We want folding multi-tool pliers for people who fix things away from a bench: electricians, campers, boat owners. They carry them every day through rain and sweat, in a belt pouch that takes 115 x 35 x 20 mm, and they leave them at home if they weigh over 215 g. We'd sell 200,000 a year and need them out of the door for about 15 dollars each.

The pliers should open at least 25 mm at the tips, take a hard 250 N squeeze without bending, cut 2 mm soft steel wire (thin hard wire now and then) and crimp terminals. People also want to slice with a blade of at least 65 mm, cut rope without stabbing what's behind it, saw branches, file metal coarse and fine, punch canvas and pull thread through, and open cans and bottles. Screws are slotted (ISO 2380 tips 6.5 x 1.2 and 3.5 x 0.6) and cross recess No. 1 and 2. Add a rough inch rule, at least 2 inches in eighths, and somewhere to tie a 3 mm cord. Nothing may fold onto fingers: the main knife has to hold 100 N at its point, either way, and the other tools 50 N at their tips. One thumb should then free them with no more than 25 N.

We're a cutlery shop. Everything is put together by hand at a bench, so keep the number of different parts down. We have no machine for striking file teeth.

The designer's answer:

**What the hand and the pouch ask for**

I take the middle of the hand as 80 mm behind the jaw rivet. A 250 N squeeze then gives 250 x 80 / 50 = 400 N at tips 50 mm ahead of the rivet. Soft 2 mm wire needs about 3.14 mm² x 300 MPa = 940 N, so the cutters must sit much closer in. The knife's 100 N at 78 mm from its axle is 7.8 N m on its lock.

**Getting pliers into 115 mm**

1. **Handles that fold over the head.** The open pliers are 158 mm long, so rigid handles lose. Each handle is a channel that swings 175° round the tang of its jaw. Folded, the two channels face each other and shut the head in.

2. **Channels open inward when folded.** Facing outward, they would give access to the tools without unfolding. But the 22 mm wide head would then lie between two backs of 13.9 mm each, 50 mm in all against 35. The price is that the user must spread the handles to reach a tool.

3. **Long blades outside, short tools between.** Each handle carries five pieces on one axle, in 13 mm between its walls. Knife and file lie beside the walls of one handle, serrated knife and saw in the other. That leaves at least 8 mm between them for the 7.4 mm head. The short tools sit in the middle, under the folded nose. The large and the cross-head driver droop to clear it, so they swing 185° instead of 180°.

**Gripping and cutting**

4. **Two identical jaws, crossed on a flush rivet.** Separate cutter inserts can be harder than the jaws. Their straight edges run from 11.6 to 17.9 mm ahead of the rivet, so 250 N gives 1,720 to 1,120 N there, above the 940 N needed. A notch at 10.5 mm takes hard wire with 1,900 N. A wall in the jaw takes this force, and the screw only retains the insert.

5. **The handle is its own detent and stop.** A tail slit from the handle's web rides on a cam round the tang. The cam bends it 0.55 mm on the rim and 0.3 mm in a seat at each end of the swing. As a clamped strip 12.5 mm long it sees 1.5 x 200,000 x 1.2 x 0.55 / 12.5² = 1,270 MPa on the rim, against a yield near 1,300. That is too close for daily folding, so the tail must be longer or the cam lower. Fully open, the tail's end butts on a shoulder of the tang. The squeeze puts 250 x 65 / 6.1 = 2,660 N there, or about 360 MPa on 6.2 x 1.2 mm. No separate spring or stop pin is needed, which serves the cost.

**Holding ten pieces with two locks**

6. **One rocker locks a whole stack.** A separate 1 mm leaf lock for each of five tools would take the thickness from 16.7 to 21.7 mm, and the pouch takes 20. Instead, a tongue slit from the web pushes a rocker on the back of the handle. Its tooth drops into the notch of whichever tool is fully out.

7. **A tapered tooth with wings.** The tooth reaches 1.15 mm inside the tang's rim. The knife's 7.8 N m makes about 7,800 / 5.1 = 1,530 N on it. The tooth runs the full width of the handle, and after 0.05 mm its ends bear in slots in both walls, so pin and rocker arm don't carry everything. Tooth and notch taper 4° a side, and the tip stands 0.2 mm off the flats of the closed tools, so the wedge can sink that far as it wears.

8. **Release by going below the surface.** The pad's middle must move 1.15 x 12.5 / 12 = 1.2 mm, but it stands only about 0.7 mm proud. Pressing the handle flat on something won't free a blade.

9. **Friction from a bought disc spring.** One sits in each stack, between the last tool and the wall, pressed from 0.6 to 0.5 mm high, and keeps some load as the faces wear.

**Steel and process at 200,000 a year**

Hardened pieces are stainless 420, passivated, because of rain and sweat. Rivet, pins and pivot screws are 304.

- **Jaws:** investment cast, then drilled, tapped, hardened and ground. Teeth, cam, crimper and insert wall would each need a cut from bar, which 15 dollars won't pay for. Only two small pads on the lap side are ground.
- **Handles:** blanked and formed from 1.2 mm sheet, 1.8 mm inside the bends. One handle serves both sides.
- **Knives, saw, file, flat drivers, awl, opener, cord ring, inserts:** blanked at one thickness each, hardened, and any bevels ground. The file's teeth are broached while soft, since we can't strike them.
- **Cross-head driver and rockers:** metal injection moulded, as neither shape comes out of sheet.
- **Shims:** blanked from hard-rolled 301 strip, 4 x 8 x 0.5, with a flat in the bore.
- **Barrels, pivot screws, rivet, pins:** cold headed. The long barrel has a flat milled along it, and both barrels are hardened and ground.
- **Bought:** M2.5 x 5 button-head screws, 8 x 4.2 x 0.4 disc springs.

That is 43 pieces of 22 kinds.

**Order at the bench**

1. Lay the jaws together and set the rivet.
2. Lay in each insert and screw it down.
3. Stack shims, tools and, last, the disc spring in each handle, with the shims' flats toward its mouth; push in the long barrel and fit its screw.
4. Press each rocker onto its tongue, put in the pin and rivet it flush.
5. Slide each handle over its tang; fit the short barrel and screw. Every screw gets threadlocker.
6. Set the pivots, try every lock, cut a wire, oil.

**Check against the brief**

- Pouch 115 x 35 x 20 mm: met, 100.6 x 30.8 x 16.7.
- Mass 215 g: 190 g as modelled; to be checked again, as the thicker handle sheet must fit in the 25 g left.
- Tips open 25 mm: met, 2 x 50 x sin 17.5° = 30 mm.
- 250 N squeeze: to be tested. I estimate about 1,000 MPa in the handle's neck at 300 N, against a yield near 1,300. One edge of the jaw's neck just reaches yield at that load, and a thin skin at the root of the insert pocket passes it. The stress there at 250 N is still to be worked out; if it yields, the root needs more than its 0.35 mm radius.
- 2 mm soft wire: force met on paper, cut to be tested. Hard wire will dent 420 inserts sooner than a richer steel, which they must get if the notch doesn't last in trials.
- Crimping: to be tested, in the notch behind the rivet.
- Blade 65 mm: met, 72 mm beyond the handle, of which about 62 mm is sharp.
- Rope without stabbing: the serrated knife's spine curves down to its edge, so it has no stabbing point; how it cuts rope is to be tested.
- Saw, coarse file, awl with thread eye, can and bottle opener: all fitted; how they cut is to be tested.
- Fine file: missed. Its teeth are 0.8 mm apart, against 1 mm on the coarse face, and need a much closer pitch.
- Slotted tips: met, 6.5 x 1.2 and 3.5 x 0.6 mm as drawn. Cross recess No. 1 and 2: one tip between the two sizes, fit to be tested.
- Rule: met, 2¾ inches in eighths on each handle.
- Cord: met, 4 mm eye.
- 50 N on the other tools: to be tested in the hand.
- 100 N on the knife: missed. With the jaw end in a vice, I expect the handle wall to yield from about 100 N at the knife's point. That leaves no margin, so the handle sheet must be thicker, by an amount still to be worked out. It adds mass and thickness, and tongue and tail must be made more supple to match, or the release will pass 25 N and the tail may bend for good on its cam.
- Release at 25 N: to be tested; estimate 19 N.
- Rain and sweat: to be tested. It is stainless throughout, but nothing is sealed and the pivots need oil.
- Cost: not costed; parts and bench time must be added up against 15 dollars before release. Shared jaws and handles, springs cut from the web, blanked tools and the cast jaw serve it.

Trade-offs I accept:

- The hand must open the jaws, as there is no return spring.
- The palm bears on rims that are rounded, not rolled in, because there is only 0.5 mm beside the blades.
- A locked knife may move about 1.2 mm at its point.
- The cross-head driver points about 3° off the handle.
- The handles' corners meet on the way when both are folded, so the jaws must part a little.

**Blades that could still close on a hand**

A neighbour part-way out holds the rocker's tooth up, and the knife in use isn't locked. On a round barrel the shims would turn with one tool and drag the next one out. So a flat in each shim's bore sits on a flat of the long barrel, which sits in turn in the handle's walls. From stop to stop, the play lets a shim turn about 5° on the barrel, and the barrel as much in the walls. Dragged the full 10°, a closed neighbour's flat rises 0.3 mm, and the tooth stands only 0.2 mm off it. The tooth may then stop 0.1 mm short: it still reaches 1.05 mm inside the rim, but doesn't wedge, and the knife sits a little looser. The price is that the shims are special pieces; the disc spring touches only one tool and the wall, and stays a bought one.

A neighbour left part-way out by hand still holds the tooth up, and nothing in the tool prevents it. A leaflet can tell the user to trust a blade only once the thumb pad stands proud again, but the brief lets nothing fold onto fingers. This stays open: the lock must hold a tool whatever its neighbours do, or the client must say whether a warning is enough.

The thicker sheet with its more supple tongue and tail isn't in the model that follows yet, and it holds up its release.

design.py (build123d, millimetres) builds the pieces and their assembly, and ends with product, the parts list, where each made piece names the folder of its shop programs. Its other words: bodies: what moves as one, the first standing still; joins: how the copies of a body hold; joints: a tree, each at 0 in the pose drawn; flexible: thin and springy; stops: copies that meet at the end of a range; followers: pushed along until they touch; order: each copy with the way it comes from, and how far; show: about six seconds of the product at work; stands: false if it is held, hung or bolted down; limbs: a latch, tab or flap that bends as part of its piece; yearly: how many are made in a year; spec: the ratings, loads, sizes and flows of such a product.

FILE: design.py
"""Folding multi-tool: needlenose pliers between two channel handles, each with five locking implements."""
from itertools import accumulate, pairwise
from math import asin, atan2, copysign, degrees, hypot, radians, sin, sqrt, tan

from build123d import *


# An outline is a list of corners, (x, y) or (x, y, radius).
# Plier head: the rivet is the origin, the nose points to -x, the jaws lap at z = 0
NOSE, HEAD_T, TIP_T, TANG_T, PAD_T = 50, 7.4, 2.2, 6.2, 8.7
BOSS_X, BOSS_Y, FLANK = 8.6, 10.8, 11.2
RECESS_R, RECESS_W, RECESS_ARC, RECESS_DEPTH = 6.6, 2.2, 150, 0.35
LAP_R, LAP_PLAY, LAP_RELIEF, JAW_OPENING, HORN = 11.8, 0.015, 0.3, 35, 4.4
THRUST_D, SEAT_AT, SEAT = 15.5, (-13.2, -6), (7.4, 5.4)  # ground pads round the rivet and under the insert
SHEAR_GAP = 0.05  # each insert stands this far back from the lap plane, so that the edges pass
JAW_PIVOT, JAW_BORE, PAD_D = (15, 8), 5, 9
CAM_SEAT, CAM_LOBE, CAM_RAMP = 5.5, 3, 0.45  # the handle's tail springs over the tang's rim into a seat at each end
CAM_R = hypot(CAM_SEAT, CAM_LOBE)
FINE_TEETH, FINE_PITCH, FINE_DEPTH, FINE_GAPE = 14, 1.4, 0.35, 0.3  # they gape toward the rear, so that the tips meet first
OVAL_GRIP = [(-29.5, -1.7), (-28.6, -1.1), (-27.4, -2.6), (-26.4, -1.8), (-25.2, -3.2), (-24.1, -2.3), (-23, -3.5), (-22, -2.7)]
LEDGE = -3.1  # the insert's nose lies on it, so that a cut at the front can't tip the insert
THROAT = [(-21, LEDGE), (-16, LEDGE, 2), (-14, -2.4, 2), (-11.5, -3.2, 2), (-8.6, -3.2, 1.2), (-8.5, -0.4)]
CHEEK = [(0, -FLANK), (-9, -FLANK), (-18.6, -10.6, 1), (-19.8, -9.3, 1), (-NOSE, -1.7, 0.4)]
POCKET_WALL, CUTTING_EDGE = -9.3, 1.1  # the wall takes the cutting force, and the screw only keeps the insert in
POCKET = [(-7.5, -12), (2, -12), (2, 0), (-19.3, 0), (-19.3, POCKET_WALL, 3.5), (-7.5, POCKET_WALL, 0.7)]
POCKET_ROOT_R = LAP_RELIEF + SHEAR_GAP  # it ends at the insert's face
CRIMPER = [(15.2, 0.7, 0.5), (13.6, 2.2, 1.2), (12.2, 0.3, 0.3), (7, 0.3)]
RIVET_HEAD, RIVET_EDGE, RIVET_D, RIVET_PLAY = 9.1, 0.15, 7, 0.04
INSERT_T, INSERT_SCREW, INSERT_HOLE, THREAD, THREAD_PITCH = 2, (-14.2, -5.5), 3.1, 2.5, 0.45
WIRE_NOTCH = [(-9.4, 0.9), (-10.5, 0.1, 0.5), (-11.6, CUTTING_EDGE)]  # for hard wire: its blunt root passes the other insert's
INSERT = [(-9.4, POCKET_WALL, 0.5), *WIRE_NOTCH, (-17.9, CUTTING_EDGE), (-21.2, -1.8, 0.3), (-21.2, LEDGE, 0.3),
          (-19, LEDGE, 0.3), (-19, POCKET_WALL, 3.8)]

# Lock: the tooth wedges in a tang's notch with its tip at LOCK_R, and has room to sink further as it wears
TANG_R, LOCK_R, FLAT_R, NOTCH_R, TOOTH_W, TOOTH_TAPER = 5.7, 4.55, 4.35, 3.9, 2.6, 4
ROOT_R = 0.5  # in the corners of notches and wing slots, below the tooth's reach
WING_PLAY = 0.05  # under load the tooth's wings close this gap and bear on the walls


def flank(r):
    """Half the width of tooth and notch, at r from the axle."""
    return TOOTH_W / 2 + (r - LOCK_R) * tan(radians(TOOTH_TAPER))


def mirrored(half):
    """An outline from its half above the x axis."""
    return half + [(x, -y, *r) for x, y, *r in half[::-1]]


# Handle: the jaw pivot is the origin, x runs along it, the channel opens to +y
SHEET, BEND_R, WIDTH, BACK, RIM, RIM_R, OPEN = 1.2, 1.8, 15.4, -6.4, 7.5, 1, 5
WEB_END, WEB_HOLE_X, WEB_HOLE_D = 56.5, 25, 4
CORNER_END, CORNER_LEFT, CORNER_END_R = 63, 21, 2.5  # the corners run out under the thumb pad and stop it
WEB_START, CORNER_START, RELIEF_R = 2.5, 15, 2
STEP_START, STEP_FOOT, STEP_TOP, STEP_ANGLE, STEP = 5.2, -5.1, 7.9, 20, (WIDTH - PAD_T) / 2 - SHEET
STEP_END = STEP_START + STEP / tan(radians(STEP_ANGLE))
WALL_FOOT, WEB_FLAT = BACK + SHEET + BEND_R, WIDTH / 2 - SHEET - BEND_R
AXLE, BORE, DIMPLE_D, DIMPLE = (87.5, 0.9), 4, 8.6, 0.25  # the dimple is sunk, not embossed
KEY = 1.7  # from the axle to the flat that keeps barrel and shims from turning; it faces the mouth, away from the lock's load
PIN, PIN_HOLE, PIN_HEAD = (75.5, -4.3), 2.5, 3
TONGUE_ROOT, TONGUE_L, TONGUE_W, SLIT = 38.5, 29.5, 5, 1.5  # the slits are a punch wide
TONGUE_NECK, NECK_W = 50, 2.6  # it narrows to pass the large driver
TONGUE_ANGLE, TONGUE_PRESET = 6.1, 5.2  # the rocker holds the tongue this far from where it is formed
TONGUE = [(TONGUE_ROOT - 1, TONGUE_W / 2), (TONGUE_ROOT + 1, TONGUE_W / 2), (TONGUE_NECK, NECK_W / 2), (TONGUE_ROOT + TONGUE_L + 1, NECK_W / 2)]
TICKS, TICK_PITCH, TICK_DEPTH, TICK_ARC = 23, 25.4 / 8, 0.2, 45
TICK_START = 7 * TICK_PITCH - JAW_PIVOT[1]  # the ruler runs on from one handle to the other when they stand in line
TICK_AT = [(TICK_START + i * TICK_PITCH, -1.7 if i % 4 == 1 else -2.6) for i in range(TICKS)]
WEB_TAIL = [(WEB_START - 1, PAD_T / 2 - 0.2), (STEP_START, PAD_T / 2 - 0.2), (CORNER_START, WEB_FLAT)]
TAIL_ROOT, TAIL_ANGLE = CORNER_START - 0.5, 2.6  # the tail is made flat, and the cam's rim holds it out this far
WALL_NOSE = [(CORNER_START - 1.2, WALL_FOOT, 4), (CORNER_START - 4.5, STEP_FOOT, 2),  # parted from the web
             (-5.8, STEP_FOOT, 4.5), (-7.7, STEP_TOP, 3.3), (16.5, STEP_TOP)]
WING_SLOT = [(AXLE[0] + side * (flank(r) + WING_PLAY), AXLE[1] - r) for side, r in ((1, 6.6), (1, 4), (-1, 4), (-1, 6.7))]
WING_ROOTS = [(*corner, ROOT_R) for corner in WING_SLOT[1:3]]
FULL_RIM = [(18, RIM), (93.4, RIM, 6.6), (93.4, -3.5, 5), WING_SLOT[0]]
CUT_RIM = [FULL_RIM[0], (32.5, RIM, 4), (38, 2.2, 4), (56, 2.2, 4), (61.5, RIM, 4), *FULL_RIM[1:]]
WALL_BACK = [*WING_ROOTS, (*WING_SLOT[3], 0.6), (76, -6.8, 20), (68.5, -6.4, 0.6), (68.3, -4.9, 0.6),
             (CORNER_END + 1, WALL_FOOT, 5)]

# Rocker: drawn locked, about its pin
TOOTH_X, AXLE_Y = AXLE[0] - PIN[0], AXLE[1] - PIN[1]
TOOTH = [(TOOTH_X + side * flank(r), AXLE_Y - r) for side, r in ((1, 9), (1, LOCK_R), (-1, LOCK_R), (-1, 9))]
ROCKER_W, ROCKER_T, ROCKER_BACK, ROCKER_SLOPE, RELEASE = WIDTH - 2 * SHEET - 0.5, 0.9, -2.5, 1.2, 6.5
THUMB_X, THUMB_L, THUMB_R, GROOVES, GROOVE_PITCH, GROOVE, GROOVE_DEPTH = -17.3, 9.6, 0.4, 4, 2.1, (8.4, 0.9), 0.25
LUG_R, ARM_TOP, LEVER_TOP, NUB, NUB_R = 2.2, -0.55, -1, (-9, -0.8), 0.8
LIFT = degrees(asin((TANG_R + AXLE_Y - LOCK_R) / hypot(TOOTH_X, AXLE_Y)) - atan2(AXLE_Y, TOOTH_X))  # tooth on a tang's rim
SINK = degrees((LOCK_R - FLAT_R) / TOOTH[1][0])  # tooth on the flats of the closed tangs

# Pivots: a barrel is ground DRAW shorter than its grip, so that its screw, set by a toothed socket, squeezes the stack
CAP_D, CAP_H, CAP_TEETH, CAP_TOOTH = 7.2, 0.9, 32, 0.16
AXLE_PLAY, JAW_PLAY, PIN_PLAY = 0.03, 0.06, 0.05
DRAW, LEAD_IN, SCREW_L, MOUTH_D, MOUTH_L, TAPPED, DRILLED = 0.1, 0.15, 5, 2.6, 1, 6, 7.5
SHIM_D, SHIM_T = 8, 0.5  # one a step thicker or thinner evens out a stack
DISC_BORE, DISC_T, DISC_FREE = 4.2, 0.4, 0.6  # DIN 2093 A8; pressed to a shim's height, it loads its stack with 150 N
LONG_GRIP, SHORT_GRIP = WIDTH - 2 * DIMPLE, PAD_T + 2 * SHEET

# Implements: drawn closed about the axle, pointing to +x, spine up; a kick rests on the rocker's lug,
# but the opener rests on the web, and the cross driver on its tongue
BLADE_T, THIN_T, RING_T, CROSS_T, SPINE, EDGE, REST = 2, 1.5, 1, 4, 6.5, -4.8, LUG_R - AXLE_Y
DRIVER_SWING = 185  # the two long drivers droop to clear the folded jaws, and swing further, to point nearly along the handle
NOTCH = [(flank(NOTCH_R), NOTCH_R, ROOT_R), (flank(SPINE + 1), SPINE + 1), (-flank(SPINE + 1), SPINE + 1), (-flank(NOTCH_R), NOTCH_R, ROOT_R)]
KICK = [(0, -FLAT_R), (6.5, -FLAT_R, 3), (TOOTH_X - 1.4, REST, 3), (TOOTH_X + 1.4, REST, 3)]
CHOIL, HEEL = (16.5, EDGE), (0, SPINE)
DIP = [(14.5, 5, 2), (12.5, SPINE, 2), HEEL]  # lets a nail reach the awl's hook


def hook(x):
    """An undercut in the spine for a nail; those of one stack are staggered."""
    return [(x - 0.7, 3.7, 0.8), (x + 0.7, SPINE, 0.6)]


def spur(x):
    return [*hook(x), (x - 1.9, SPINE, 0.8), (x - 3.5, 4.6, 2)]


PLUNGE, LAND, FLAT_GRIND, EDGE_ANGLE, BELLY, POINT = 15.3, 0.2, 4.9, 18, (66.5, EDGE, 36), (78, 3.9)
KNIFE = [*KICK, CHOIL, BELLY, POINT, (66, SPINE, 100), HEEL]
NICK_X, NICK_Y, NICK_L, NICK_D, NICK_DEPTH = 40, 5.2, 21, 2, 0.5
SERRATED = [*KICK, CHOIL, (76.4, EDGE), (76.4, SPINE, 10.5), HEEL]
SCALLOP_START, SCALLOP_WIDTHS, SCALLOP_DEPTH, SCALLOP_ANGLE, SCALLOP_Z = 21.3, ((2.1, 2.1, 5.6) * 5)[:-1], 0.6, 25, -0.3
SAW_TEETH, SAW_PITCH, SAW_START, GULLET, FLEAM, SAW_RELIEF, SAW_GROUND = 26, 2.1, 17, -2.7, 60, 0.08, (10, -2.4)
SAW_LINE = [(SAW_START + i * SAW_PITCH / 2, EDGE if i % 2 else GULLET) for i in range(2 * SAW_TEETH)]
SAW = [*KICK, (16, -4.2, 0.4), *SAW_LINE, (74.8, -1, 1.2), (54.5, SPINE, 95), HEEL]
SAW_SLOT_AT, SAW_SLOT = (31, 3.7), (15.4, 1.9)
FILE = [*KICK, (*CHOIL, 1), (75.5, EDGE, 0.5), (75.5, 2, 0.5), (60, SPINE, 100), HEEL]
FILE_SLOT_AT, FILE_SLOT = (33, 4.4), (18, 2)
CUT_START, CUT_L, CUT_RAKE, CUT_RELIEF, CREST = 17, 63, 8, 17, BLADE_T / 2 - 0.02  # broached, not struck with a chisel
COURSES = [(-1, -65, 1), (-1, 45, 1.1), (1, 65, 0.8)]  # face, angle, pitch
LARGE_TIP = [(40.6, -6), (41.2, 0.5)]  # ISO 2380 blade, 6.5 x 1.2, square to the handle when locked
LARGE_DRIVER = [*KICK, (20, -2.6, 10), *LARGE_TIP, *spur(21.5), *DIP]
SMALL_TIP = [(38, -2.4), (38, 1.1)]  # ISO 2380 blade, 3.5 x 0.6
SMALL_DRIVER = [*KICK, (20, -2.4, 10), *SMALL_TIP, (28, 1.1, 6), *spur(23.5), *DIP]
AWL_EDGE, AWL_EYE_AT, AWL_EYE_D = [(36, -3.8), (47, -1.8)], (29, -0.3), 2
AWL = [*KICK, (20, -2.4, 10), *AWL_EDGE, (22, 3.4, 20), *hook(14), HEEL]
CLAW, STRIPPER = [(24.5, 1.2), (37.2, -6.1)], [(8.2, -FLAT_R), (12.4, -0.9)]
CAP_HOOK = [(14.5, -3.7, 1), (20, -5.6, 5), (22.6, -4, 0.3), (22.1, -3.3, 0.3), (17.3, -3.9, 2.6), (17.3, 2.9, 2.2)]  # lifts crown caps
OPENER = [KICK[0], *STRIPPER, *CAP_HOOK, (*CLAW[0], 6), CLAW[1], (37.2, 1.6, 11.5), (29.5, SPINE, 8),
          (15.5, SPINE, 2), (12.5, 3.9, 2), *hook(9), HEEL]
RING_EYE_AT, RING_EYE_D = (14, 0.5), 4
RING = [*KICK[:3], (17.5, REST, 3.4), (17.5, 2.6, 2), *spur(16.3), (6, 4, 3), (3, SPINE, 1), HEEL]
CROSS_NECK = [KICK[0], (2.5, -FLAT_R), (11, -0.3, 16), (19, -1.8), (22, 2.4), *spur(21.5), (14, 4.4, 8), (6.5, SPINE, 18), HEEL]
CROSS_D, CROSS_L, CROSS_OFFSET, CROSS_DROOP = 5.6, 44.5, 3.2, 7.9
CROSS_FLANK, CROSS_POINT, CROSS_FLUTE, FLUTE_L, RUN_OUT_R = 26.5, 1.8, 5.75, 4.4, 9  # ISO 8764 PH2 flanks and flutes, on a point between PH1 and PH2
FLUTE = [(0.5, 0), (0.59, 0.23), (3.5, 3.24)]  # ISO 8764 PH1 core and wings, which enter both recesses: half a flute at the point
CROSS_GROOVE_X, CROSS_GROOVE, CROSS_GROOVE_DEPTH = 22, (25, 2.6), 0.7


def run_out(start, end):
    return 2 * end[0] - start[0], 2 * end[1] - start[1]


def both_faces(edge, z, angle):
    return [(edge, z, angle), (edge, -z, -angle)]


# Ground bevels, (edge, z, angle): the metal lies left of the edge, and rises from z at that angle
KNIFE_EDGE, STRAIGHT_EDGE = [(PLUNGE, EDGE), BELLY, run_out(BELLY, POINT)], [(PLUNGE, EDGE), (80, EDGE)]
INSERT_BEVELS = [([(-8, CUTTING_EDGE), (-23, CUTTING_EDGE)], 0, -40)]
KNIFE_BEVELS = both_faces(KNIFE_EDGE, LAND, FLAT_GRIND) + both_faces(KNIFE_EDGE, 0, EDGE_ANGLE)
SERRATED_BEVELS = both_faces(STRAIGHT_EDGE, LAND, FLAT_GRIND) + [(STRAIGHT_EDGE, -LAND, SCALLOP_ANGLE)]
SAW_BEVELS = [(SAW_LINE[i:i + 2], -hand * THIN_T / 2, hand * FLEAM) for i in range(2 * SAW_TEETH - 1) for hand in [(-1) ** (i // 2)]]
LARGE_BEVELS = both_faces([run_out(*LARGE_TIP[::-1]), run_out(*LARGE_TIP)], 0.6, 4)
SMALL_BEVELS = both_faces([run_out(*SMALL_TIP[::-1]), run_out(*SMALL_TIP)], 0.3, 4)
AWL_BEVELS = [([run_out(*AWL_EDGE[::-1]), run_out(*AWL_EDGE)], -BLADE_T / 2, 35)]
OPENER_BEVELS = [([CLAW[0], run_out(*CLAW)], z, angle) for z, angle in ((-0.4, 5), (-THIN_T / 2, 40))] + [(STRIPPER, -THIN_T / 2, 40)]


def contour(corners, close=True):
    points, radii = [(c[0], c[1]) for c in corners], [c[2] if len(c) > 2 else 0 for c in corners]
    with BuildLine() as line:
        if any(radii):
            FilletPolyline(points, radius=radii if close else radii[1:-1], close=close)
        else:
            Polyline(points, close=close)
    return line.wire()


def profile(corners):
    face = Face(contour(corners))
    return face if face.normal_at().Z > 0 else -face


def turned(point, angle):
    return tuple(Vector(point).rotate(Axis.Z, angle))[:2]


def wedge(edge, z, angle):
    """What the wheel takes off along one edge."""
    slope, way = tan(radians(angle)), Vector(edge[1][:2]) - Vector(edge[0][:2])
    top = (BLADE_T + 0.1 if abs(angle) > 15 else 1.2) * angle / abs(angle)
    with BuildPart() as swarf:
        with BuildSketch(Plane((*edge[0][:2], z), x_dir=(-way.Y, way.X, 0), z_dir=way)):
            add(profile([(-0.05, -0.05 * slope), (top / slope, top), (-0.05, top)]))
        sweep(path=contour(edge, close=False).moved(Pos(0, 0, z)))
    return swarf.part


def bevel(bevels):
    add([wedge(*one) for one in bevels], mode=Mode.SUBTRACT)


def on_tang(angle, *points):
    """Places on a handle that stands at this angle, as the jaw sees them."""
    return [tuple(Vector(JAW_PIVOT) + turned(point, angle))[:2] for point in points]


def lap_pads(stock=0):
    """The thrust face round the rivet, and the seat of the insert."""
    with BuildPart() as pads:
        with BuildSketch(Plane.XY.offset(LAP_PLAY - stock)):
            Circle(THRUST_D / 2)
        with BuildSketch(Plane.XY.offset(-SHEAR_GAP - stock)), Locations(SEAT_AT):
            RectangleRounded(*SEAT, 0.5)
        extrude(amount=1 + stock)
    return pads.part


def make_jaw():
    fine = [(x - NOSE, -0.05 - x * tan(radians(FINE_GAPE)) - (0 if i % 2 else FINE_DEPTH))
            for i in range(2 * FINE_TEETH) for x in [0.4 + i * FINE_PITCH / 2]]
    horn = turned((-HORN, FLANK), -JAW_OPENING)  # lies flat on the other jaw's flank when wide open
    # Open, the lobe presses the tail onto the shoulder; folded, the tail's end lies behind a ramp
    crest = WEB_START - CAM_RAMP
    folded = on_tang(180, (4.5, 0.05 - CAM_SEAT), (WEB_START, -CAM_SEAT), (crest, -sqrt(CAM_R ** 2 - crest ** 2)))
    unfolded = on_tang(OPEN, (CAM_LOBE, -CAM_SEAT), (WEB_START, -CAM_SEAT), (WEB_START, -CAM_SEAT - SHEET - 0.1))
    with BuildPart() as jaw:
        with BuildSketch():  # nose and boss
            add(profile([(-NOSE, 0), (0.2 - NOSE, 0), *fine, *OVAL_GRIP, *THROAT, (0, 0), *CHEEK]))
            with Locations((0, BOSS_Y - FLANK)):
                Ellipse(BOSS_X, BOSS_Y)
        extrude(amount=HEAD_T / 2, both=True)
        with BuildSketch(Plane.XZ):  # the nose thins toward its tip
            add(profile([(-NOSE - 1, TIP_T / 2), (-18, HEAD_T / 2, 150), (-8, HEAD_T / 2), (-8, HEAD_T), (-NOSE - 1, HEAD_T)]))
            mirror(about=Plane.XZ)
        extrude(amount=2 * FLANK, both=True, mode=Mode.SUBTRACT)
        with BuildSketch():  # tang
            add(profile([(0, 9.5), horn, *folded, *unfolded, *CRIMPER]))
            with BuildLine():
                ThreePointArc(folded[-1], *on_tang(90, (0, -CAM_R)), unfolded[0])
                Line(unfolded[0], folded[-1])
            make_face()
        extrude(amount=TANG_T / 2, both=True)
        with Locations(JAW_PIVOT):
            Cylinder(PAD_D / 2, PAD_T)
            Hole(JAW_BORE / 2)
        with BuildSketch(Plane.XY.offset(LAP_RELIEF)):  # lap and insert pocket
            Circle(LAP_R)
            Rectangle(2 * HORN, FLANK, rotation=-JAW_OPENING, align=(Align.MAX, Align.MIN))
            add(profile(POCKET))
        extrude(amount=-HEAD_T, mode=Mode.SUBTRACT)
        root = contour(POCKET).moved(Pos(0, 0, LAP_RELIEF))
        fillet([e for e in jaw.edges() if root.distance_to(e @ 0.5) < 0.01], POCKET_ROOT_R)
        add(lap_pads())
        with BuildSketch(Plane.XY.offset(HEAD_T / 2)):  # curved recess in the boss
            SlotArc(Edge.make_circle(RECESS_R, start_angle=180 - RECESS_ARC / 2, end_angle=180 + RECESS_ARC / 2), RECESS_W)
        extrude(amount=-RECESS_DEPTH, mode=Mode.SUBTRACT)
        with Locations((0, 0, HEAD_T / 2)):
            CounterSinkHole(RIVET_D / 2, RIVET_HEAD / 2, counter_sink_angle=90)
        with Locations(INSERT_SCREW):
            Hole(THREAD / 2)
    return jaw.part


RIVET_R = (RIVET_D - RIVET_PLAY) / 2
RIVET_TOP = [(RIVET_R, (HEAD_T - RIVET_HEAD) / 2 + RIVET_R), (RIVET_HEAD / 2 - RIVET_EDGE, HEAD_T / 2 - RIVET_EDGE),
             (RIVET_HEAD / 2 - RIVET_EDGE, HEAD_T / 2), (0, HEAD_T / 2)]


def flush_rivet(top):
    with BuildPart() as rivet:
        with BuildSketch(Plane.XZ):
            add(profile([(0, 0), (top[0][0], 0), *top]))
            mirror(about=Plane.XZ)
        revolve()
    return rivet.part


def make_rivet():
    """As set: its tail is spun into one jaw, and the other jaw turns under its head."""
    return flush_rivet(RIVET_TOP)


def make_insert():
    with BuildPart() as insert:
        extrude(profile(INSERT), -INSERT_T)
        bevel(INSERT_BEVELS)
        with Locations(INSERT_SCREW):
            Hole(INSERT_HOLE / 2)
    return insert.part


def make_insert_screw():
    """ISO 7380 M2.5 x 5."""
    with BuildPart() as screw:
        with BuildSketch(Plane.XZ):
            add(profile([(0, -5), (THREAD / 2, -5), (THREAD / 2, 0), (2.35, 0), (2.35, 0.2), (1.9, 1.2, 1.5), (0.95, 1.4), (0, 1.4)]))
        revolve()
        with BuildSketch(Plane.XY.offset(1.4)):
            RegularPolygon(0.75, 6, major_radius=False)
        extrude(amount=-1, mode=Mode.SUBTRACT)
    return screw.part

def bent_strip(*points):
    """The section of the handle's sheet along a middle line."""
    with BuildSketch() as strip:
        with BuildLine():
            FilletPolyline(points, radius=BEND_R + SHEET / 2)
        trace(line_width=SHEET)
    return strip.sketch


def tick(x, y):
    """A ruler tick: across the wall, and round the corner where there is a web."""
    with BuildPart() as groove:
        with BuildLine(Plane.YZ.offset(x)) as path:
            flat = Line((y, WIDTH / 2), (WALL_FOOT if x < WEB_END else BACK - 1, WIDTH / 2))
            if x < WEB_END:
                JernArc(flat @ 1, flat % 1, BEND_R + SHEET, TICK_ARC)
        with BuildSketch(Plane((x, y, WIDTH / 2), x_dir=(1, 0, 0), z_dir=(0, -1, 0))):
            Polygon((0, -TICK_DEPTH), (1.5 * TICK_DEPTH, TICK_DEPTH), (-1.5 * TICK_DEPTH, TICK_DEPTH), align=None)
        sweep(path=path.wire())
    return groove.part

def wall(rim):
    """One wall, stepped in to the jaw's tang."""
    z, edge = (WIDTH - SHEET) / 2, contour(rim, close=False).moved(Pos(0, 0, WIDTH / 2))
    with BuildPart() as side:
        with BuildSketch(Plane.XZ):
            add(bent_strip((-10, z - STEP), (STEP_START, z - STEP), (STEP_END, z), (100, z)))
        extrude(amount=WIDTH, both=True)
        extrude(profile(WALL_NOSE + rim + WALL_BACK), WIDTH, mode=Mode.INTERSECT)
        fillet([e for e in side.edges() if edge.distance_to(e @ 0.5) < 0.01], RIM_R)  # rounded, not rolled in
        with Locations((*AXLE, WIDTH / 2)):
            Cylinder(DIMPLE_D / 2, 2 * DIMPLE, mode=Mode.SUBTRACT)
    return side.part


def relief(side):
    """The round end of the slit between step and web, square to the sheet all through the bend."""
    bend = Plane((CORNER_START, WALL_FOOT, side * WEB_FLAT), x_dir=(1, 0, 0), z_dir=(0, -1, side))
    with BuildPart() as cut:
        for r in BEND_R / 2, 2 * BEND_R:
            with BuildSketch(bend.offset(r + 0.02)):
                with BuildLine():
                    Bezier((0, -r), (RELIEF_R * 4 / 3, -r), (RELIEF_R * 4 / 3, r), (0, r))
                    Polyline((0, r), (-1, 0), (0, -r))
                make_face()
        loft()
    return cut.part


def corner_end(side):
    """What is cut from a corner as it runs out into the wall, square to the sheet."""
    slope, middle = tan(radians(CORNER_LEFT)), BEND_R + SHEET / 2
    bend = Plane((0, WALL_FOOT, side * WEB_FLAT), x_dir=(1, 0, 0), z_dir=(0, -slope, side))
    foot, web = side * middle * slope, -side * middle / slope
    with BuildPart() as cut:
        for r in BEND_R / 4, 2 * BEND_R:
            with BuildSketch(bend.offset(r)):
                add(profile([(CORNER_END, foot), (WEB_END, 0, CORNER_END_R), (WEB_END, web), (CORNER_END, web)]))
                scale(by=(1, r / middle, 1), about=(0, 0, 0))
        loft()
    return cut.part


def leaf(root, length, angle, outline):
    """A spring that is slit from the web, and leaves it at an angle."""
    start = Vector(root, BACK + SHEET / 2)
    with BuildPart() as spring:
        extrude(bent_strip(start - (copysign(1, length), 0), start, start + turned((length, 0), angle)), WIDTH / 2, both=True)
        with BuildSketch(Plane.XZ):
            add(profile(mirrored(outline)))
        extrude(amount=WIDTH, mode=Mode.INTERSECT)
    return spring.part


def keyed_bore(at=(0, 0)):
    """A bore with a flat, for the long barrel."""
    with BuildSketch() as bore:
        with Locations(at):
            Circle(BORE / 2)
        with Locations((at[0], at[1] + KEY)):
            Rectangle(BORE, BORE, align=(Align.CENTER, Align.MIN), mode=Mode.SUBTRACT)
    return bore.sketch


def make_handle():
    y, z = BACK + SHEET / 2, (WIDTH - SHEET) / 2
    inside = Plane.XZ.offset(-BACK - SHEET)
    ticks, reliefs = [tick(*at) for at in TICK_AT], [cut(side) for cut in (relief, corner_end) for side in (1, -1)]
    tongue = leaf(TONGUE_ROOT, TONGUE_L, TONGUE_ANGLE, TONGUE)  # presses the rocker
    tail = leaf(TAIL_ROOT, WEB_START - TAIL_ROOT, TAIL_ANGLE, WEB_TAIL)  # rides on the cam, and carries the squeeze into the tang
    with BuildPart() as handle:
        with BuildSketch(Plane.YZ.offset(CORNER_START)):  # web and corners
            add(bent_strip((0, z), (y, z), (y, -z), (0, -z)))
        extrude(amount=CORNER_END - CORNER_START)
        add(reliefs, mode=Mode.SUBTRACT)
        with Locations((WEB_END, WALL_FOOT)):
            Box(CORNER_END - WEB_END, WIDTH, 2 * WEB_FLAT + 0.2, align=(Align.MIN, Align.MAX, Align.CENTER), mode=Mode.SUBTRACT)
        add([wall(CUT_RIM), wall(FULL_RIM).mirror(Plane.XY)])
        with BuildSketch(inside):
            with Locations((WEB_HOLE_X, 0)):
                Circle(WEB_HOLE_D / 2)
            add(profile(mirrored([(x, half + SLIT / 2) for x, half in TONGUE])))
            for side in 1, -1:
                for ends in pairwise((x, side * (half + SLIT / 2)) for x, half in TONGUE):
                    SlotArc(Edge.make_line(*ends), SLIT)
        extrude(amount=SHEET, mode=Mode.SUBTRACT)
        add([tongue, tail])
        Hole(JAW_BORE / 2)
        extrude(keyed_bore(AXLE), WIDTH, both=True, mode=Mode.SUBTRACT)
        with Locations([Location((*PIN, side * WIDTH / 2), (90 - side * 90, 0, 0)) for side in (1, -1)]):
            CounterSinkHole(PIN_HOLE / 2, PIN_HEAD / 2, counter_sink_angle=90)
        add(ticks + [t.mirror(Plane.XY) for t in ticks], mode=Mode.SUBTRACT)
    return handle.part


def make_rocker():
    back = Plane((0, ROCKER_BACK, 0), x_dir=turned((1, 0), ROCKER_SLOPE), z_dir=turned((0, 1), ROCKER_SLOPE))
    over = ROCKER_BACK - 2
    with BuildPart() as rocker:
        under = [(x, ROCKER_BACK + ROCKER_T + x * tan(radians(ROCKER_SLOPE))) for x in (THUMB_X + THUMB_L, THUMB_X)]
        extrude(profile([(THUMB_X, over), (THUMB_X + THUMB_L, over), *under]), WIDTH / 2, both=True)  # thumb pad
        lever = [(THUMB_X + THUMB_L, over), (TOOTH_X, over), (TOOTH_X, ARM_TOP), (0, ARM_TOP), (0, LEVER_TOP), under[0]]
        extrude(profile(lever), ROCKER_W / 2, both=True)
        extrude(profile(TOOTH), WIDTH / 2, both=True)  # tooth and wings
        for at, r, width in ((0, 0), LUG_R, ROCKER_W), (NUB, NUB_R, NECK_W):  # lug for the pin, nub for the spring
            with BuildSketch(), Locations(at):
                Circle(r)
                Rectangle(2 * r, -over, align=(Align.CENTER, Align.MAX))
            extrude(amount=width / 2, both=True)
        split(bisect_by=back)
        fillet([e for e in rocker.edges().filter_by(back) if e.center().Y < ROCKER_BACK and abs(e.center().Z) > ROCKER_W / 2 + 1], THUMB_R)
        with BuildSketch(back), Locations((THUMB_X + THUMB_L / 2, 0)), GridLocations(GROOVE_PITCH, 0, GROOVES, 1):
            SlotOverall(*GROOVE, rotation=90)
        extrude(amount=GROOVE_DEPTH, mode=Mode.SUBTRACT)
        Hole(PIN_HOLE / 2)
    return rocker.part


PIN_R = (PIN_HOLE - PIN_PLAY) / 2
PIN_TOP = [(PIN_R, (WIDTH - PIN_HEAD) / 2 + PIN_R), (PIN_HEAD / 2, WIDTH / 2), (0, WIDTH / 2)]


def make_pin():
    """As set: riveted flush in both walls; the rocker turns on it."""
    return flush_rivet(PIN_TOP)


def stud(d, length):
    """A knurled head on z = 0, and a shank below it."""
    with BuildPart() as pivot:
        extrude(profile([turned((CAP_D / 2 - CAP_TOOTH * (i % 2), 0), i * 180 / CAP_TEETH) for i in range(2 * CAP_TEETH)]), CAP_H)
        Cylinder(d / 2, length, align=(Align.CENTER, Align.CENTER, Align.MAX))
    return pivot.part


def barrel(d, grip):
    with BuildPart() as tube:
        add(stud(d, grip - DRAW))
        chamfer(tube.edges().sort_by(Axis.Z)[0], LEAD_IN)
        with Locations(Location((0, 0, DRAW - grip), (180, 0, 0))):
            CounterBoreHole(THREAD / 2, MOUTH_D / 2, MOUTH_L, TAPPED)
            Hole((THREAD - THREAD_PITCH) / 2, DRILLED)
    return tube.part


def make_long_barrel():
    with BuildPart() as keyed:
        add(barrel(BORE - AXLE_PLAY, LONG_GRIP))
        with Locations((0, KEY - AXLE_PLAY, 0)):
            Box(BORE, BORE, LONG_GRIP, align=(Align.CENTER, Align.MIN, Align.MAX), mode=Mode.SUBTRACT)
    return keyed.part


def make_short_barrel():
    return barrel(JAW_BORE - JAW_PLAY, SHORT_GRIP)


def make_pivot_screw():
    return stud(THREAD, SCREW_L)


def make_shim():
    with BuildPart() as shim:
        Cylinder(SHIM_D / 2, SHIM_T)
        extrude(keyed_bore(), SHIM_T, both=True, mode=Mode.SUBTRACT)
    return shim.part


def make_disc_spring():
    """As fitted."""
    with BuildPart() as disc:
        with BuildSketch(Plane.XZ):
            add(profile([(SHIM_D / 2, -SHIM_T / 2), (SHIM_D / 2, DISC_T - SHIM_T / 2), (DISC_BORE / 2, SHIM_T / 2), (DISC_BORE / 2, SHIM_T / 2 - DISC_T)]))
        revolve()
    return disc.part


def blank(corners, swing=180, notch=NOTCH):
    """An implement's outline with its tang: a flat that biases it shut, a round rim, the lock notch and its heel."""
    with BuildSketch() as outline:
        Circle(TANG_R)
        with Locations((0, -FLAT_R)):
            Rectangle(2 * TANG_R, TANG_R, align=(Align.CENTER, Align.MAX), mode=Mode.SUBTRACT)
        add(profile(corners))
        add(profile(notch), rotation=180 - swing, mode=Mode.SUBTRACT)
        Circle(BORE / 2, mode=Mode.SUBTRACT)
    return outline.sketch


def nail_nick():
    at = (NICK_X, NICK_Y, NICK_DEPTH - (BLADE_T + NICK_D) / 2)
    with BuildPart() as nick:
        with BuildSketch(Plane(at)):
            SlotCenterToCenter(NICK_L, NICK_D)
            split(bisect_by=Plane.XZ)
        revolve(axis=Axis(at, (1, 0, 0)))
    return nick.part


def scallops():
    """The centre, radius and width of each scallop."""
    for start, width in zip(accumulate(SCALLOP_WIDTHS, initial=SCALLOP_START), SCALLOP_WIDTHS):
        r = (width ** 2 / 4 + SCALLOP_DEPTH ** 2) / (2 * SCALLOP_DEPTH)
        yield (start + width / 2, EDGE + SCALLOP_DEPTH - r), r, width


def make_knife():
    with BuildPart() as knife:
        extrude(blank(KNIFE), BLADE_T / 2, both=True)
        bevel(KNIFE_BEVELS)
        add(nail_nick(), mode=Mode.SUBTRACT)
    return knife.part


def make_serrated_knife():
    with BuildPart() as knife:
        extrude(blank(SERRATED), BLADE_T / 2, both=True)
        bevel(SERRATED_BEVELS)
        for centre, r, _ in scallops():
            with Locations((*centre, SCALLOP_Z + 0.5)):
                Cone(r, r + 1 / tan(radians(SCALLOP_ANGLE)), 1, rotation=(0, 0, -90), mode=Mode.SUBTRACT)
        add(nail_nick(), mode=Mode.SUBTRACT)
    return knife.part


def make_saw():
    with BuildPart() as saw:
        with BuildSketch():
            add(blank(SAW))
            with Locations(SAW_SLOT_AT):
                SlotOverall(*SAW_SLOT, mode=Mode.SUBTRACT)
        extrude(amount=THIN_T / 2, both=True)
        with Locations([(*SAW_GROUND, side * (THIN_T - SAW_RELIEF)) for side in (1, -1)]):  # thinner than its teeth, to run free
            Box(70, 12, THIN_T, align=(Align.MIN, Align.MIN, Align.CENTER), mode=Mode.SUBTRACT)
        bevel(SAW_BEVELS)
    return saw.part


def course(face, angle, pitch):
    """One course of the file's teeth, as the section across them: sharp crests, with their steep side toward the tip."""
    depth = pitch / (tan(radians(CUT_RAKE)) + 1 / tan(radians(CUT_RELIEF)))
    count = round(CUT_L * abs(sin(radians(angle))) / pitch)
    teeth = [(i * pitch + run, face * (CREST - drop)) for i in range(count) for run, drop in ((0, 0), (depth * tan(radians(CUT_RAKE)), depth))]
    return [(0, face * 4 * BLADE_T), *teeth, (count * pitch, face * 4 * BLADE_T)]


def make_file():
    with BuildPart() as file:
        with BuildSketch():
            add(blank(FILE))
            with Locations(FILE_SLOT_AT):
                SlotOverall(*FILE_SLOT, mode=Mode.SUBTRACT)
        extrude(amount=BLADE_T / 2, both=True)
        for face, angle, pitch in COURSES:
            turn = angle - copysign(90, angle)
            with BuildSketch(Plane((CUT_START, 0, 0), x_dir=turned((1, 0), turn), z_dir=turned((0, -1), turn))):
                add(profile(course(face, angle, pitch)))
            extrude(amount=CUT_L, both=True, mode=Mode.SUBTRACT)
    return file.part


def make_large_driver():
    with BuildPart() as driver:
        extrude(blank(LARGE_DRIVER, DRIVER_SWING), BLADE_T / 2, both=True)
        bevel(LARGE_BEVELS)
    return driver.part


def make_small_driver():
    with BuildPart() as driver:
        extrude(blank(SMALL_DRIVER), BLADE_T / 2, both=True)
        bevel(SMALL_BEVELS)
    return driver.part


def make_awl():
    with BuildPart() as awl:
        extrude(blank(AWL), BLADE_T / 2, both=True)
        bevel(AWL_BEVELS)
        with Locations(AWL_EYE_AT):
            Hole(AWL_EYE_D / 2)
    return awl.part


def make_opener():
    with BuildPart() as opener:
        extrude(blank(OPENER), THIN_T / 2, both=True)
        bevel(OPENER_BEVELS)
    return opener.part


def make_lanyard_ring():
    with BuildPart() as ring:
        extrude(blank(RING), RING_T / 2, both=True)
        with Locations(RING_EYE_AT):
            Hole(RING_EYE_D / 2)
    return ring.part


def flute():
    """It rises gently along the part that enters the screw, then runs out in an arc."""
    with BuildPart() as cut:
        with BuildLine() as path:
            straight = PolarLine((CROSS_L, FLUTE[0][0]), FLUTE_L, 180 - CROSS_FLUTE)
            JernArc(straight @ 1, straight % 1, RUN_OUT_R, -40)
        with BuildSketch(Plane.YZ.offset(CROSS_L)):
            add(profile(mirrored(FLUTE)[:-1]))
        sweep(path=path.wire())
    return cut.part


def make_cross_driver():
    line = Plane(Location((0, CROSS_OFFSET, 0), (0, 0, -CROSS_DROOP)))
    cone, cutter = (CROSS_D - CROSS_POINT) / 2 / tan(radians(CROSS_FLANK)), flute()
    with BuildPart() as shank:
        with BuildSketch():
            add(profile([(10, 0), (CROSS_L, 0), (CROSS_L - 0.3, CROSS_POINT / 2), (CROSS_L - 0.3 - cone, CROSS_D / 2), (10, CROSS_D / 2)]))
        revolve(axis=Axis.X)
        Box(3 * CROSS_L, 2 * CROSS_D, CROSS_T, mode=Mode.INTERSECT)
        add([cutter.rotate(Axis.X, 45 + 90 * k) for k in range(4)], mode=Mode.SUBTRACT)
    with BuildPart() as driver:
        extrude(blank(CROSS_NECK, DRIVER_SWING), CROSS_T / 2, both=True)
        add(shank.part.moved(line.location))
        with BuildSketch(line.offset(CROSS_T / 2), line.offset(CROSS_GROOVE_DEPTH - CROSS_T / 2)), Locations((CROSS_GROOVE_X, 0)):
            SlotOverall(*CROSS_GROOVE)
        extrude(amount=-CROSS_GROOVE_DEPTH, mode=Mode.SUBTRACT)
    return driver.part


HANDLE_ANGLE = {"upper": 14.5, "lower": 20}
STACKS = {"upper": [("Knife", BLADE_T, 75), ("Large driver", BLADE_T, 29.5), ("Awl", BLADE_T, 7), ("Small driver", BLADE_T, 0), ("File", BLADE_T, 93)],
          "lower": [("Serrated knife", BLADE_T, 139.3), ("Opener", THIN_T, 82), ("Lanyard ring", RING_T, 0), ("Cross driver", CROSS_T, 98.5), ("Saw", THIN_T, 116)]}
HEAD = {h: Location((0, 0, LONG_GRIP / 2 + CAP_H), (flip, 0, 0)) for h, flip in (("upper", 0), ("lower", 180))}
HANDLE = {h: HEAD[h] * Pos(JAW_PIVOT) * Rot(0, 0, angle) for h, angle in HANDLE_ANGLE.items()}
ROCKER = {h: at * Pos(PIN) * Rot(0, 0, -LIFT) for h, at in HANDLE.items()}
JAW_AXES = [Pos(at.position) for at in HANDLE.values()]
STACK_AXES = [at * Pos(AXLE) for at in HANDLE.values()]  # the barrel's solid end lies beside the knife
PLACE, SHIMS, DISCS, DISC_PLACE = {}, [], [], 5  # the disc isn't keyed, so it lies against the wall and touches only one tool
for h, stack in STACKS.items():
    levels = list(accumulate((-t - SHIM_T for _, t, _ in stack), initial=(WIDTH - SHIM_T) / 2 - SHEET))
    for i, z in enumerate(levels):
        (DISCS if i == DISC_PLACE else SHIMS).append(HANDLE[h] * Pos(*AXLE, z))
    PLACE |= {name: HANDLE[h] * Pos(*AXLE, z - (SHIM_T + t) / 2) * Rot(0, 180, angle) for (name, t, angle), z in zip(stack, levels)}

if __name__ == "__main__":
    jaw, insert, insert_screw, handle, rocker, pin = make_jaw(), make_insert(), make_insert_screw(), make_handle(), make_rocker(), make_pin()
    short_barrel, long_barrel, pivot_screw, shim, disc = make_short_barrel(), make_long_barrel(), make_pivot_screw(), make_shim(), make_disc_spring()
    assembly = Compound(children=[
        *[at * jaw for at in HEAD.values()],  # Jaw
        HEAD["lower"] * make_rivet(),  # Rivet-1
        *[at * Pos(0, 0, -SHEAR_GAP) * insert for at in HEAD.values()],  # Insert
        *[at * Location((*INSERT_SCREW, -INSERT_T - SHEAR_GAP), (180, 0, 0)) * insert_screw for at in HEAD.values()],  # Insert screw
        *[at * handle for at in HANDLE.values()],  # Handle
        *[at * rocker for at in ROCKER.values()],  # Rocker
        *[at * Pos(PIN) * pin for at in HANDLE.values()],  # Pin
        *[at * Pos(0, 0, SHORT_GRIP / 2) * short_barrel for at in JAW_AXES],  # Short barrel
        *[at * Pos(0, 0, LONG_GRIP / 2) * long_barrel for at in STACK_AXES],  # Long barrel
        *[at * Location((0, 0, -SHORT_GRIP / 2), (180, 0, 0)) * pivot_screw for at in JAW_AXES],  # Pivot screw
        *[at * Location((0, 0, -LONG_GRIP / 2), (180, 0, 0)) * pivot_screw for at in STACK_AXES],  # Pivot screw
        *[at * shim for at in SHIMS],  # Shim
        *[at * disc for at in DISCS],  # Disc spring
        PLACE["Knife"] * make_knife(),  # Knife-1
        PLACE["Large driver"] * make_large_driver(),  # Large driver-1
        PLACE["Awl"] * make_awl(),  # Awl-1
        PLACE["Small driver"] * make_small_driver(),  # Small driver-1
        PLACE["File"] * make_file(),  # File-1
        PLACE["Serrated knife"] * make_serrated_knife(),  # Serrated knife-1
        PLACE["Opener"] * make_opener(),  # Opener-1
        PLACE["Lanyard ring"] * make_lanyard_ring(),  # Lanyard ring-1
        PLACE["Cross driver"] * make_cross_driver(),  # Cross driver-1
        PLACE["Saw"] * make_saw(),  # Saw-1
    ])

bodies, joints, stops, limbs, followers = {"head": ["Jaw-1", "Rivet-1", "Insert-1", "Insert screw-1"]}, [], [], [], []


def hinge(name, copies, on, at, hand, limits, meets, limb=None, **more):
    """A body that turns about z, and the copies that its first copy or a limb meets at each end."""
    bodies[name] = copies
    joints.append({"name": name, "type": "hinge", "on": on, "moves": name, "at": list(at.position), "axis": [0, 0, hand], "range": limits, **more})
    stops.extend({"joint": name, "at": end, "between": [limb or copies[0], other]} for end, other in zip(limits, meets))


def put(copy, way, travel=20):
    return {"put": [copy], "from": way, "travel": travel}


def made(name, material="stainless steel 420", finish="stainless steel", **more):
    return {name: {"folder": name.lower().replace(" ", "_"), "material": material, "finish": finish, **more}}


def thread(male, start, end):
    return [{"male": male, "d": THREAD, "pitch": THREAD_PITCH, "from": [0, 0, start], "to": [0, 0, end]}]


ABOVE, BELOW, POLISHED = [0, 0, 1], [0, 0, -1], "polished stainless steel"
SHUT = {h: {name.lower(): -angle for name, _, angle in stack} for h, stack in STACKS.items()}

KNIFE_OUT = {h: {stack[0][0].lower(): 180 - stack[0][2]} for h, stack in STACKS.items()}
hinge("jaws", ["Jaw-2", "Insert-2", "Insert screw-2"], "head", HEAD["upper"], -1, [0, JAW_OPENING], ["Jaw-1"] * 2, holds_by="hand")
order = [{"put": ["Jaw-1"]}, put("Jaw-2", BELOW), put("Rivet-1", BELOW)]
for n, h, hand, carrier in (1, "upper", 1, "head"), (2, "lower", -1, "jaws"):
    grip, channel, lock, shims = f"{h} handle", f"Handle-{n}", f"Rocker-{n}", [f"Shim-{5 * n - 4 + i}" for i in range(5)]
    shims.insert(DISC_PLACE, f"Disc spring-{n}")
    along, mouth, behind = ([*turned(way, hand * HANDLE_ANGLE[h]), 0] for way in ((1, 0), (0, hand), (0, -hand)))
    fitted = [channel, f"Short barrel-{n}", f"Long barrel-{n}", f"Pivot screw-{n}", f"Pivot screw-{n + 2}", f"Pin-{n}", *shims]
    hinge(grip, fitted, carrier, HANDLE[h], hand, [OPEN - HANDLE_ANGLE[h], 180 - HANDLE_ANGLE[h]], [f"Jaw-{n}"] * 2, f"{h} tail",
          after=SHUT[h], holds_by=[channel, f"Jaw-{n}"])
    hinge(f"{h} lock", [lock], grip, ROCKER[h], -hand, [-LIFT - SINK, RELEASE - LIFT], [f"{STACKS[h][0][0]}-1", channel], after=SHUT[h])
    limbs += [{"name": f"{h} spring", "of": channel, "at": list((HANDLE[h] * Pos(TONGUE_ROOT, BACK + SHEET / 2)).position),
               "axis": [0, 0, hand], "range": [-2.2, 0.4],
               "box": [[TONGUE_ROOT, BACK - 1, -TONGUE_W / 2 - 0.1], [TONGUE_ROOT + TONGUE_L + 1, 0, TONGUE_W / 2 + 0.1]]},
              {"name": f"{h} tail", "of": channel, "at": list((HANDLE[h] * Pos(CORNER_START, BACK + SHEET / 2)).position),
               "axis": [0, 0, hand], "range": [-1.3, 0.1],
               "box": [[WEB_START - 1, BACK - 1, -WEB_FLAT], [CORNER_START, BACK + SHEET + 0.05, WEB_FLAT]]}]
    followers += [{"joint": limb, "between": [limb, other], "toward": -1} for limb, other in ((f"{h} spring", lock), (f"{h} tail", f"Jaw-{n}"))]
    steps = [{"put": [channel]}, put(shims[0], mouth)]
    for (name, _, angle), washer in zip(STACKS[h], shims[1:]):
        swing = DRIVER_SWING if name in ("Large driver", "Cross driver") else 180
        bed = channel if name in ("Opener", "Cross driver") else lock
        hinge(name.lower(), [f"{name}-1"], grip, PLACE[name], -hand, [-angle, swing - angle], [bed, lock], holds_by=[f"{name}-1", washer])
        steps += [put(f"{name}-1", mouth), put(washer, mouth)]
    steps += [put(f"Long barrel-{n}", [0, 0, hand]), put(f"Pivot screw-{n + 2}", [0, 0, -hand]), put(lock, behind), put(f"Pin-{n}", [0, 0, hand])]
    order += [put(f"Insert-{n}", [0, 0, -hand]), put(f"Insert screw-{n}", [0, 0, -hand]), {"group": grip, "steps": steps},
              put(f"@{grip}", along), put(f"Short barrel-{n}", ABOVE), put(f"Pivot screw-{n}", BELOW)]


def locks(angle):
    return {f"{h} lock": angle - LIFT for h in HANDLE}


def handles(angle):
    return {f"{h} handle": angle - posed for h, posed in HANDLE_ANGLE.items()}


product = {
    "name": "Folding multi-tool",
    "yearly": 200000,
    "pieces": {
        **made("Jaw"), **made("Insert"), **made("Rivet", "stainless steel 304", set=True),
        **made("Handle", finish=POLISHED), **made("Rocker"), **made("Pin", "stainless steel 304", set=True),
        **made("Pivot screw", "stainless steel 304", POLISHED, threads=thread(True, -1.5 * THREAD_PITCH, -SCREW_L)),
        **made("Short barrel", finish=POLISHED, threads=thread(False, DRAW - SHORT_GRIP + MOUTH_L, DRAW - SHORT_GRIP + TAPPED)),
        **made("Long barrel", finish=POLISHED, threads=thread(False, DRAW - LONG_GRIP + MOUTH_L, DRAW - LONG_GRIP + TAPPED)),
        **{name: made(name)[name] for name in PLACE},
        "Insert screw": {"bought": "ISO7380 M2.5x5", "material": "stainless steel A2", "finish": "stainless steel"},
        **made("Shim", "stainless spring steel 301"),
        "Disc spring": {"bought": f"disc spring DIN 2093 A, 8 x 4.2 x 0.4, free height {DISC_FREE}, stainless",
                        "material": "stainless spring steel 301", "finish": "stainless steel", "grams": 0.11, "flexible": True}},
    "bodies": bodies,
    "joins": [["Rivet-1", "Jaw-1", "stake"], ["Pin-1", "Handle-1", "stake"], ["Pin-2", "Handle-2", "stake"],
              *([f"{screw}-{n + k}", f"{nut}-{n}", "glue"] for n in (1, 2)  # threadlocker, which a tool can break
                for screw, k, nut in (("Pivot screw", 0, "Short barrel"), ("Pivot screw", 2, "Long barrel"), ("Insert screw", 0, "Jaw")))],
    "joints": joints,
    "stops": stops,
    "limbs": limbs,
    "followers": followers,
    "order": order,
    "show": [{"move": SHUT["upper"] | SHUT["lower"] | KNIFE_OUT["upper"] | KNIFE_OUT["lower"] | handles(OPEN), "seconds": 1.1},
             {"move": locks(0), "seconds": 0.3},
             {"move": locks(RELEASE), "seconds": 0.4},
             {"move": SHUT["upper"] | SHUT["lower"], "seconds": 0.8},
             {"move": locks(-SINK), "seconds": 0.2},
             {"move": {"jaws": JAW_OPENING}, "seconds": 0.7},
             {"move": {"jaws": 0}, "seconds": 0.6},
             {"move": handles(95) | {"jaws": 12}, "seconds": 0.7},  # the jaws part a little while the handles' corners pass
             {"move": handles(155), "seconds": 0.5},
             {"move": handles(180) | {"jaws": 0}, "seconds": 0.5}],
    "stands": False,
    "spec": {"size": [None, None, 16.7], "grams": 190,
             "loads": [{"joint": "upper handle", "newtons": 300}, {"joint": "jaws", "newtons": 300}, {"joint": "knife", "newtons": 150}]},
}
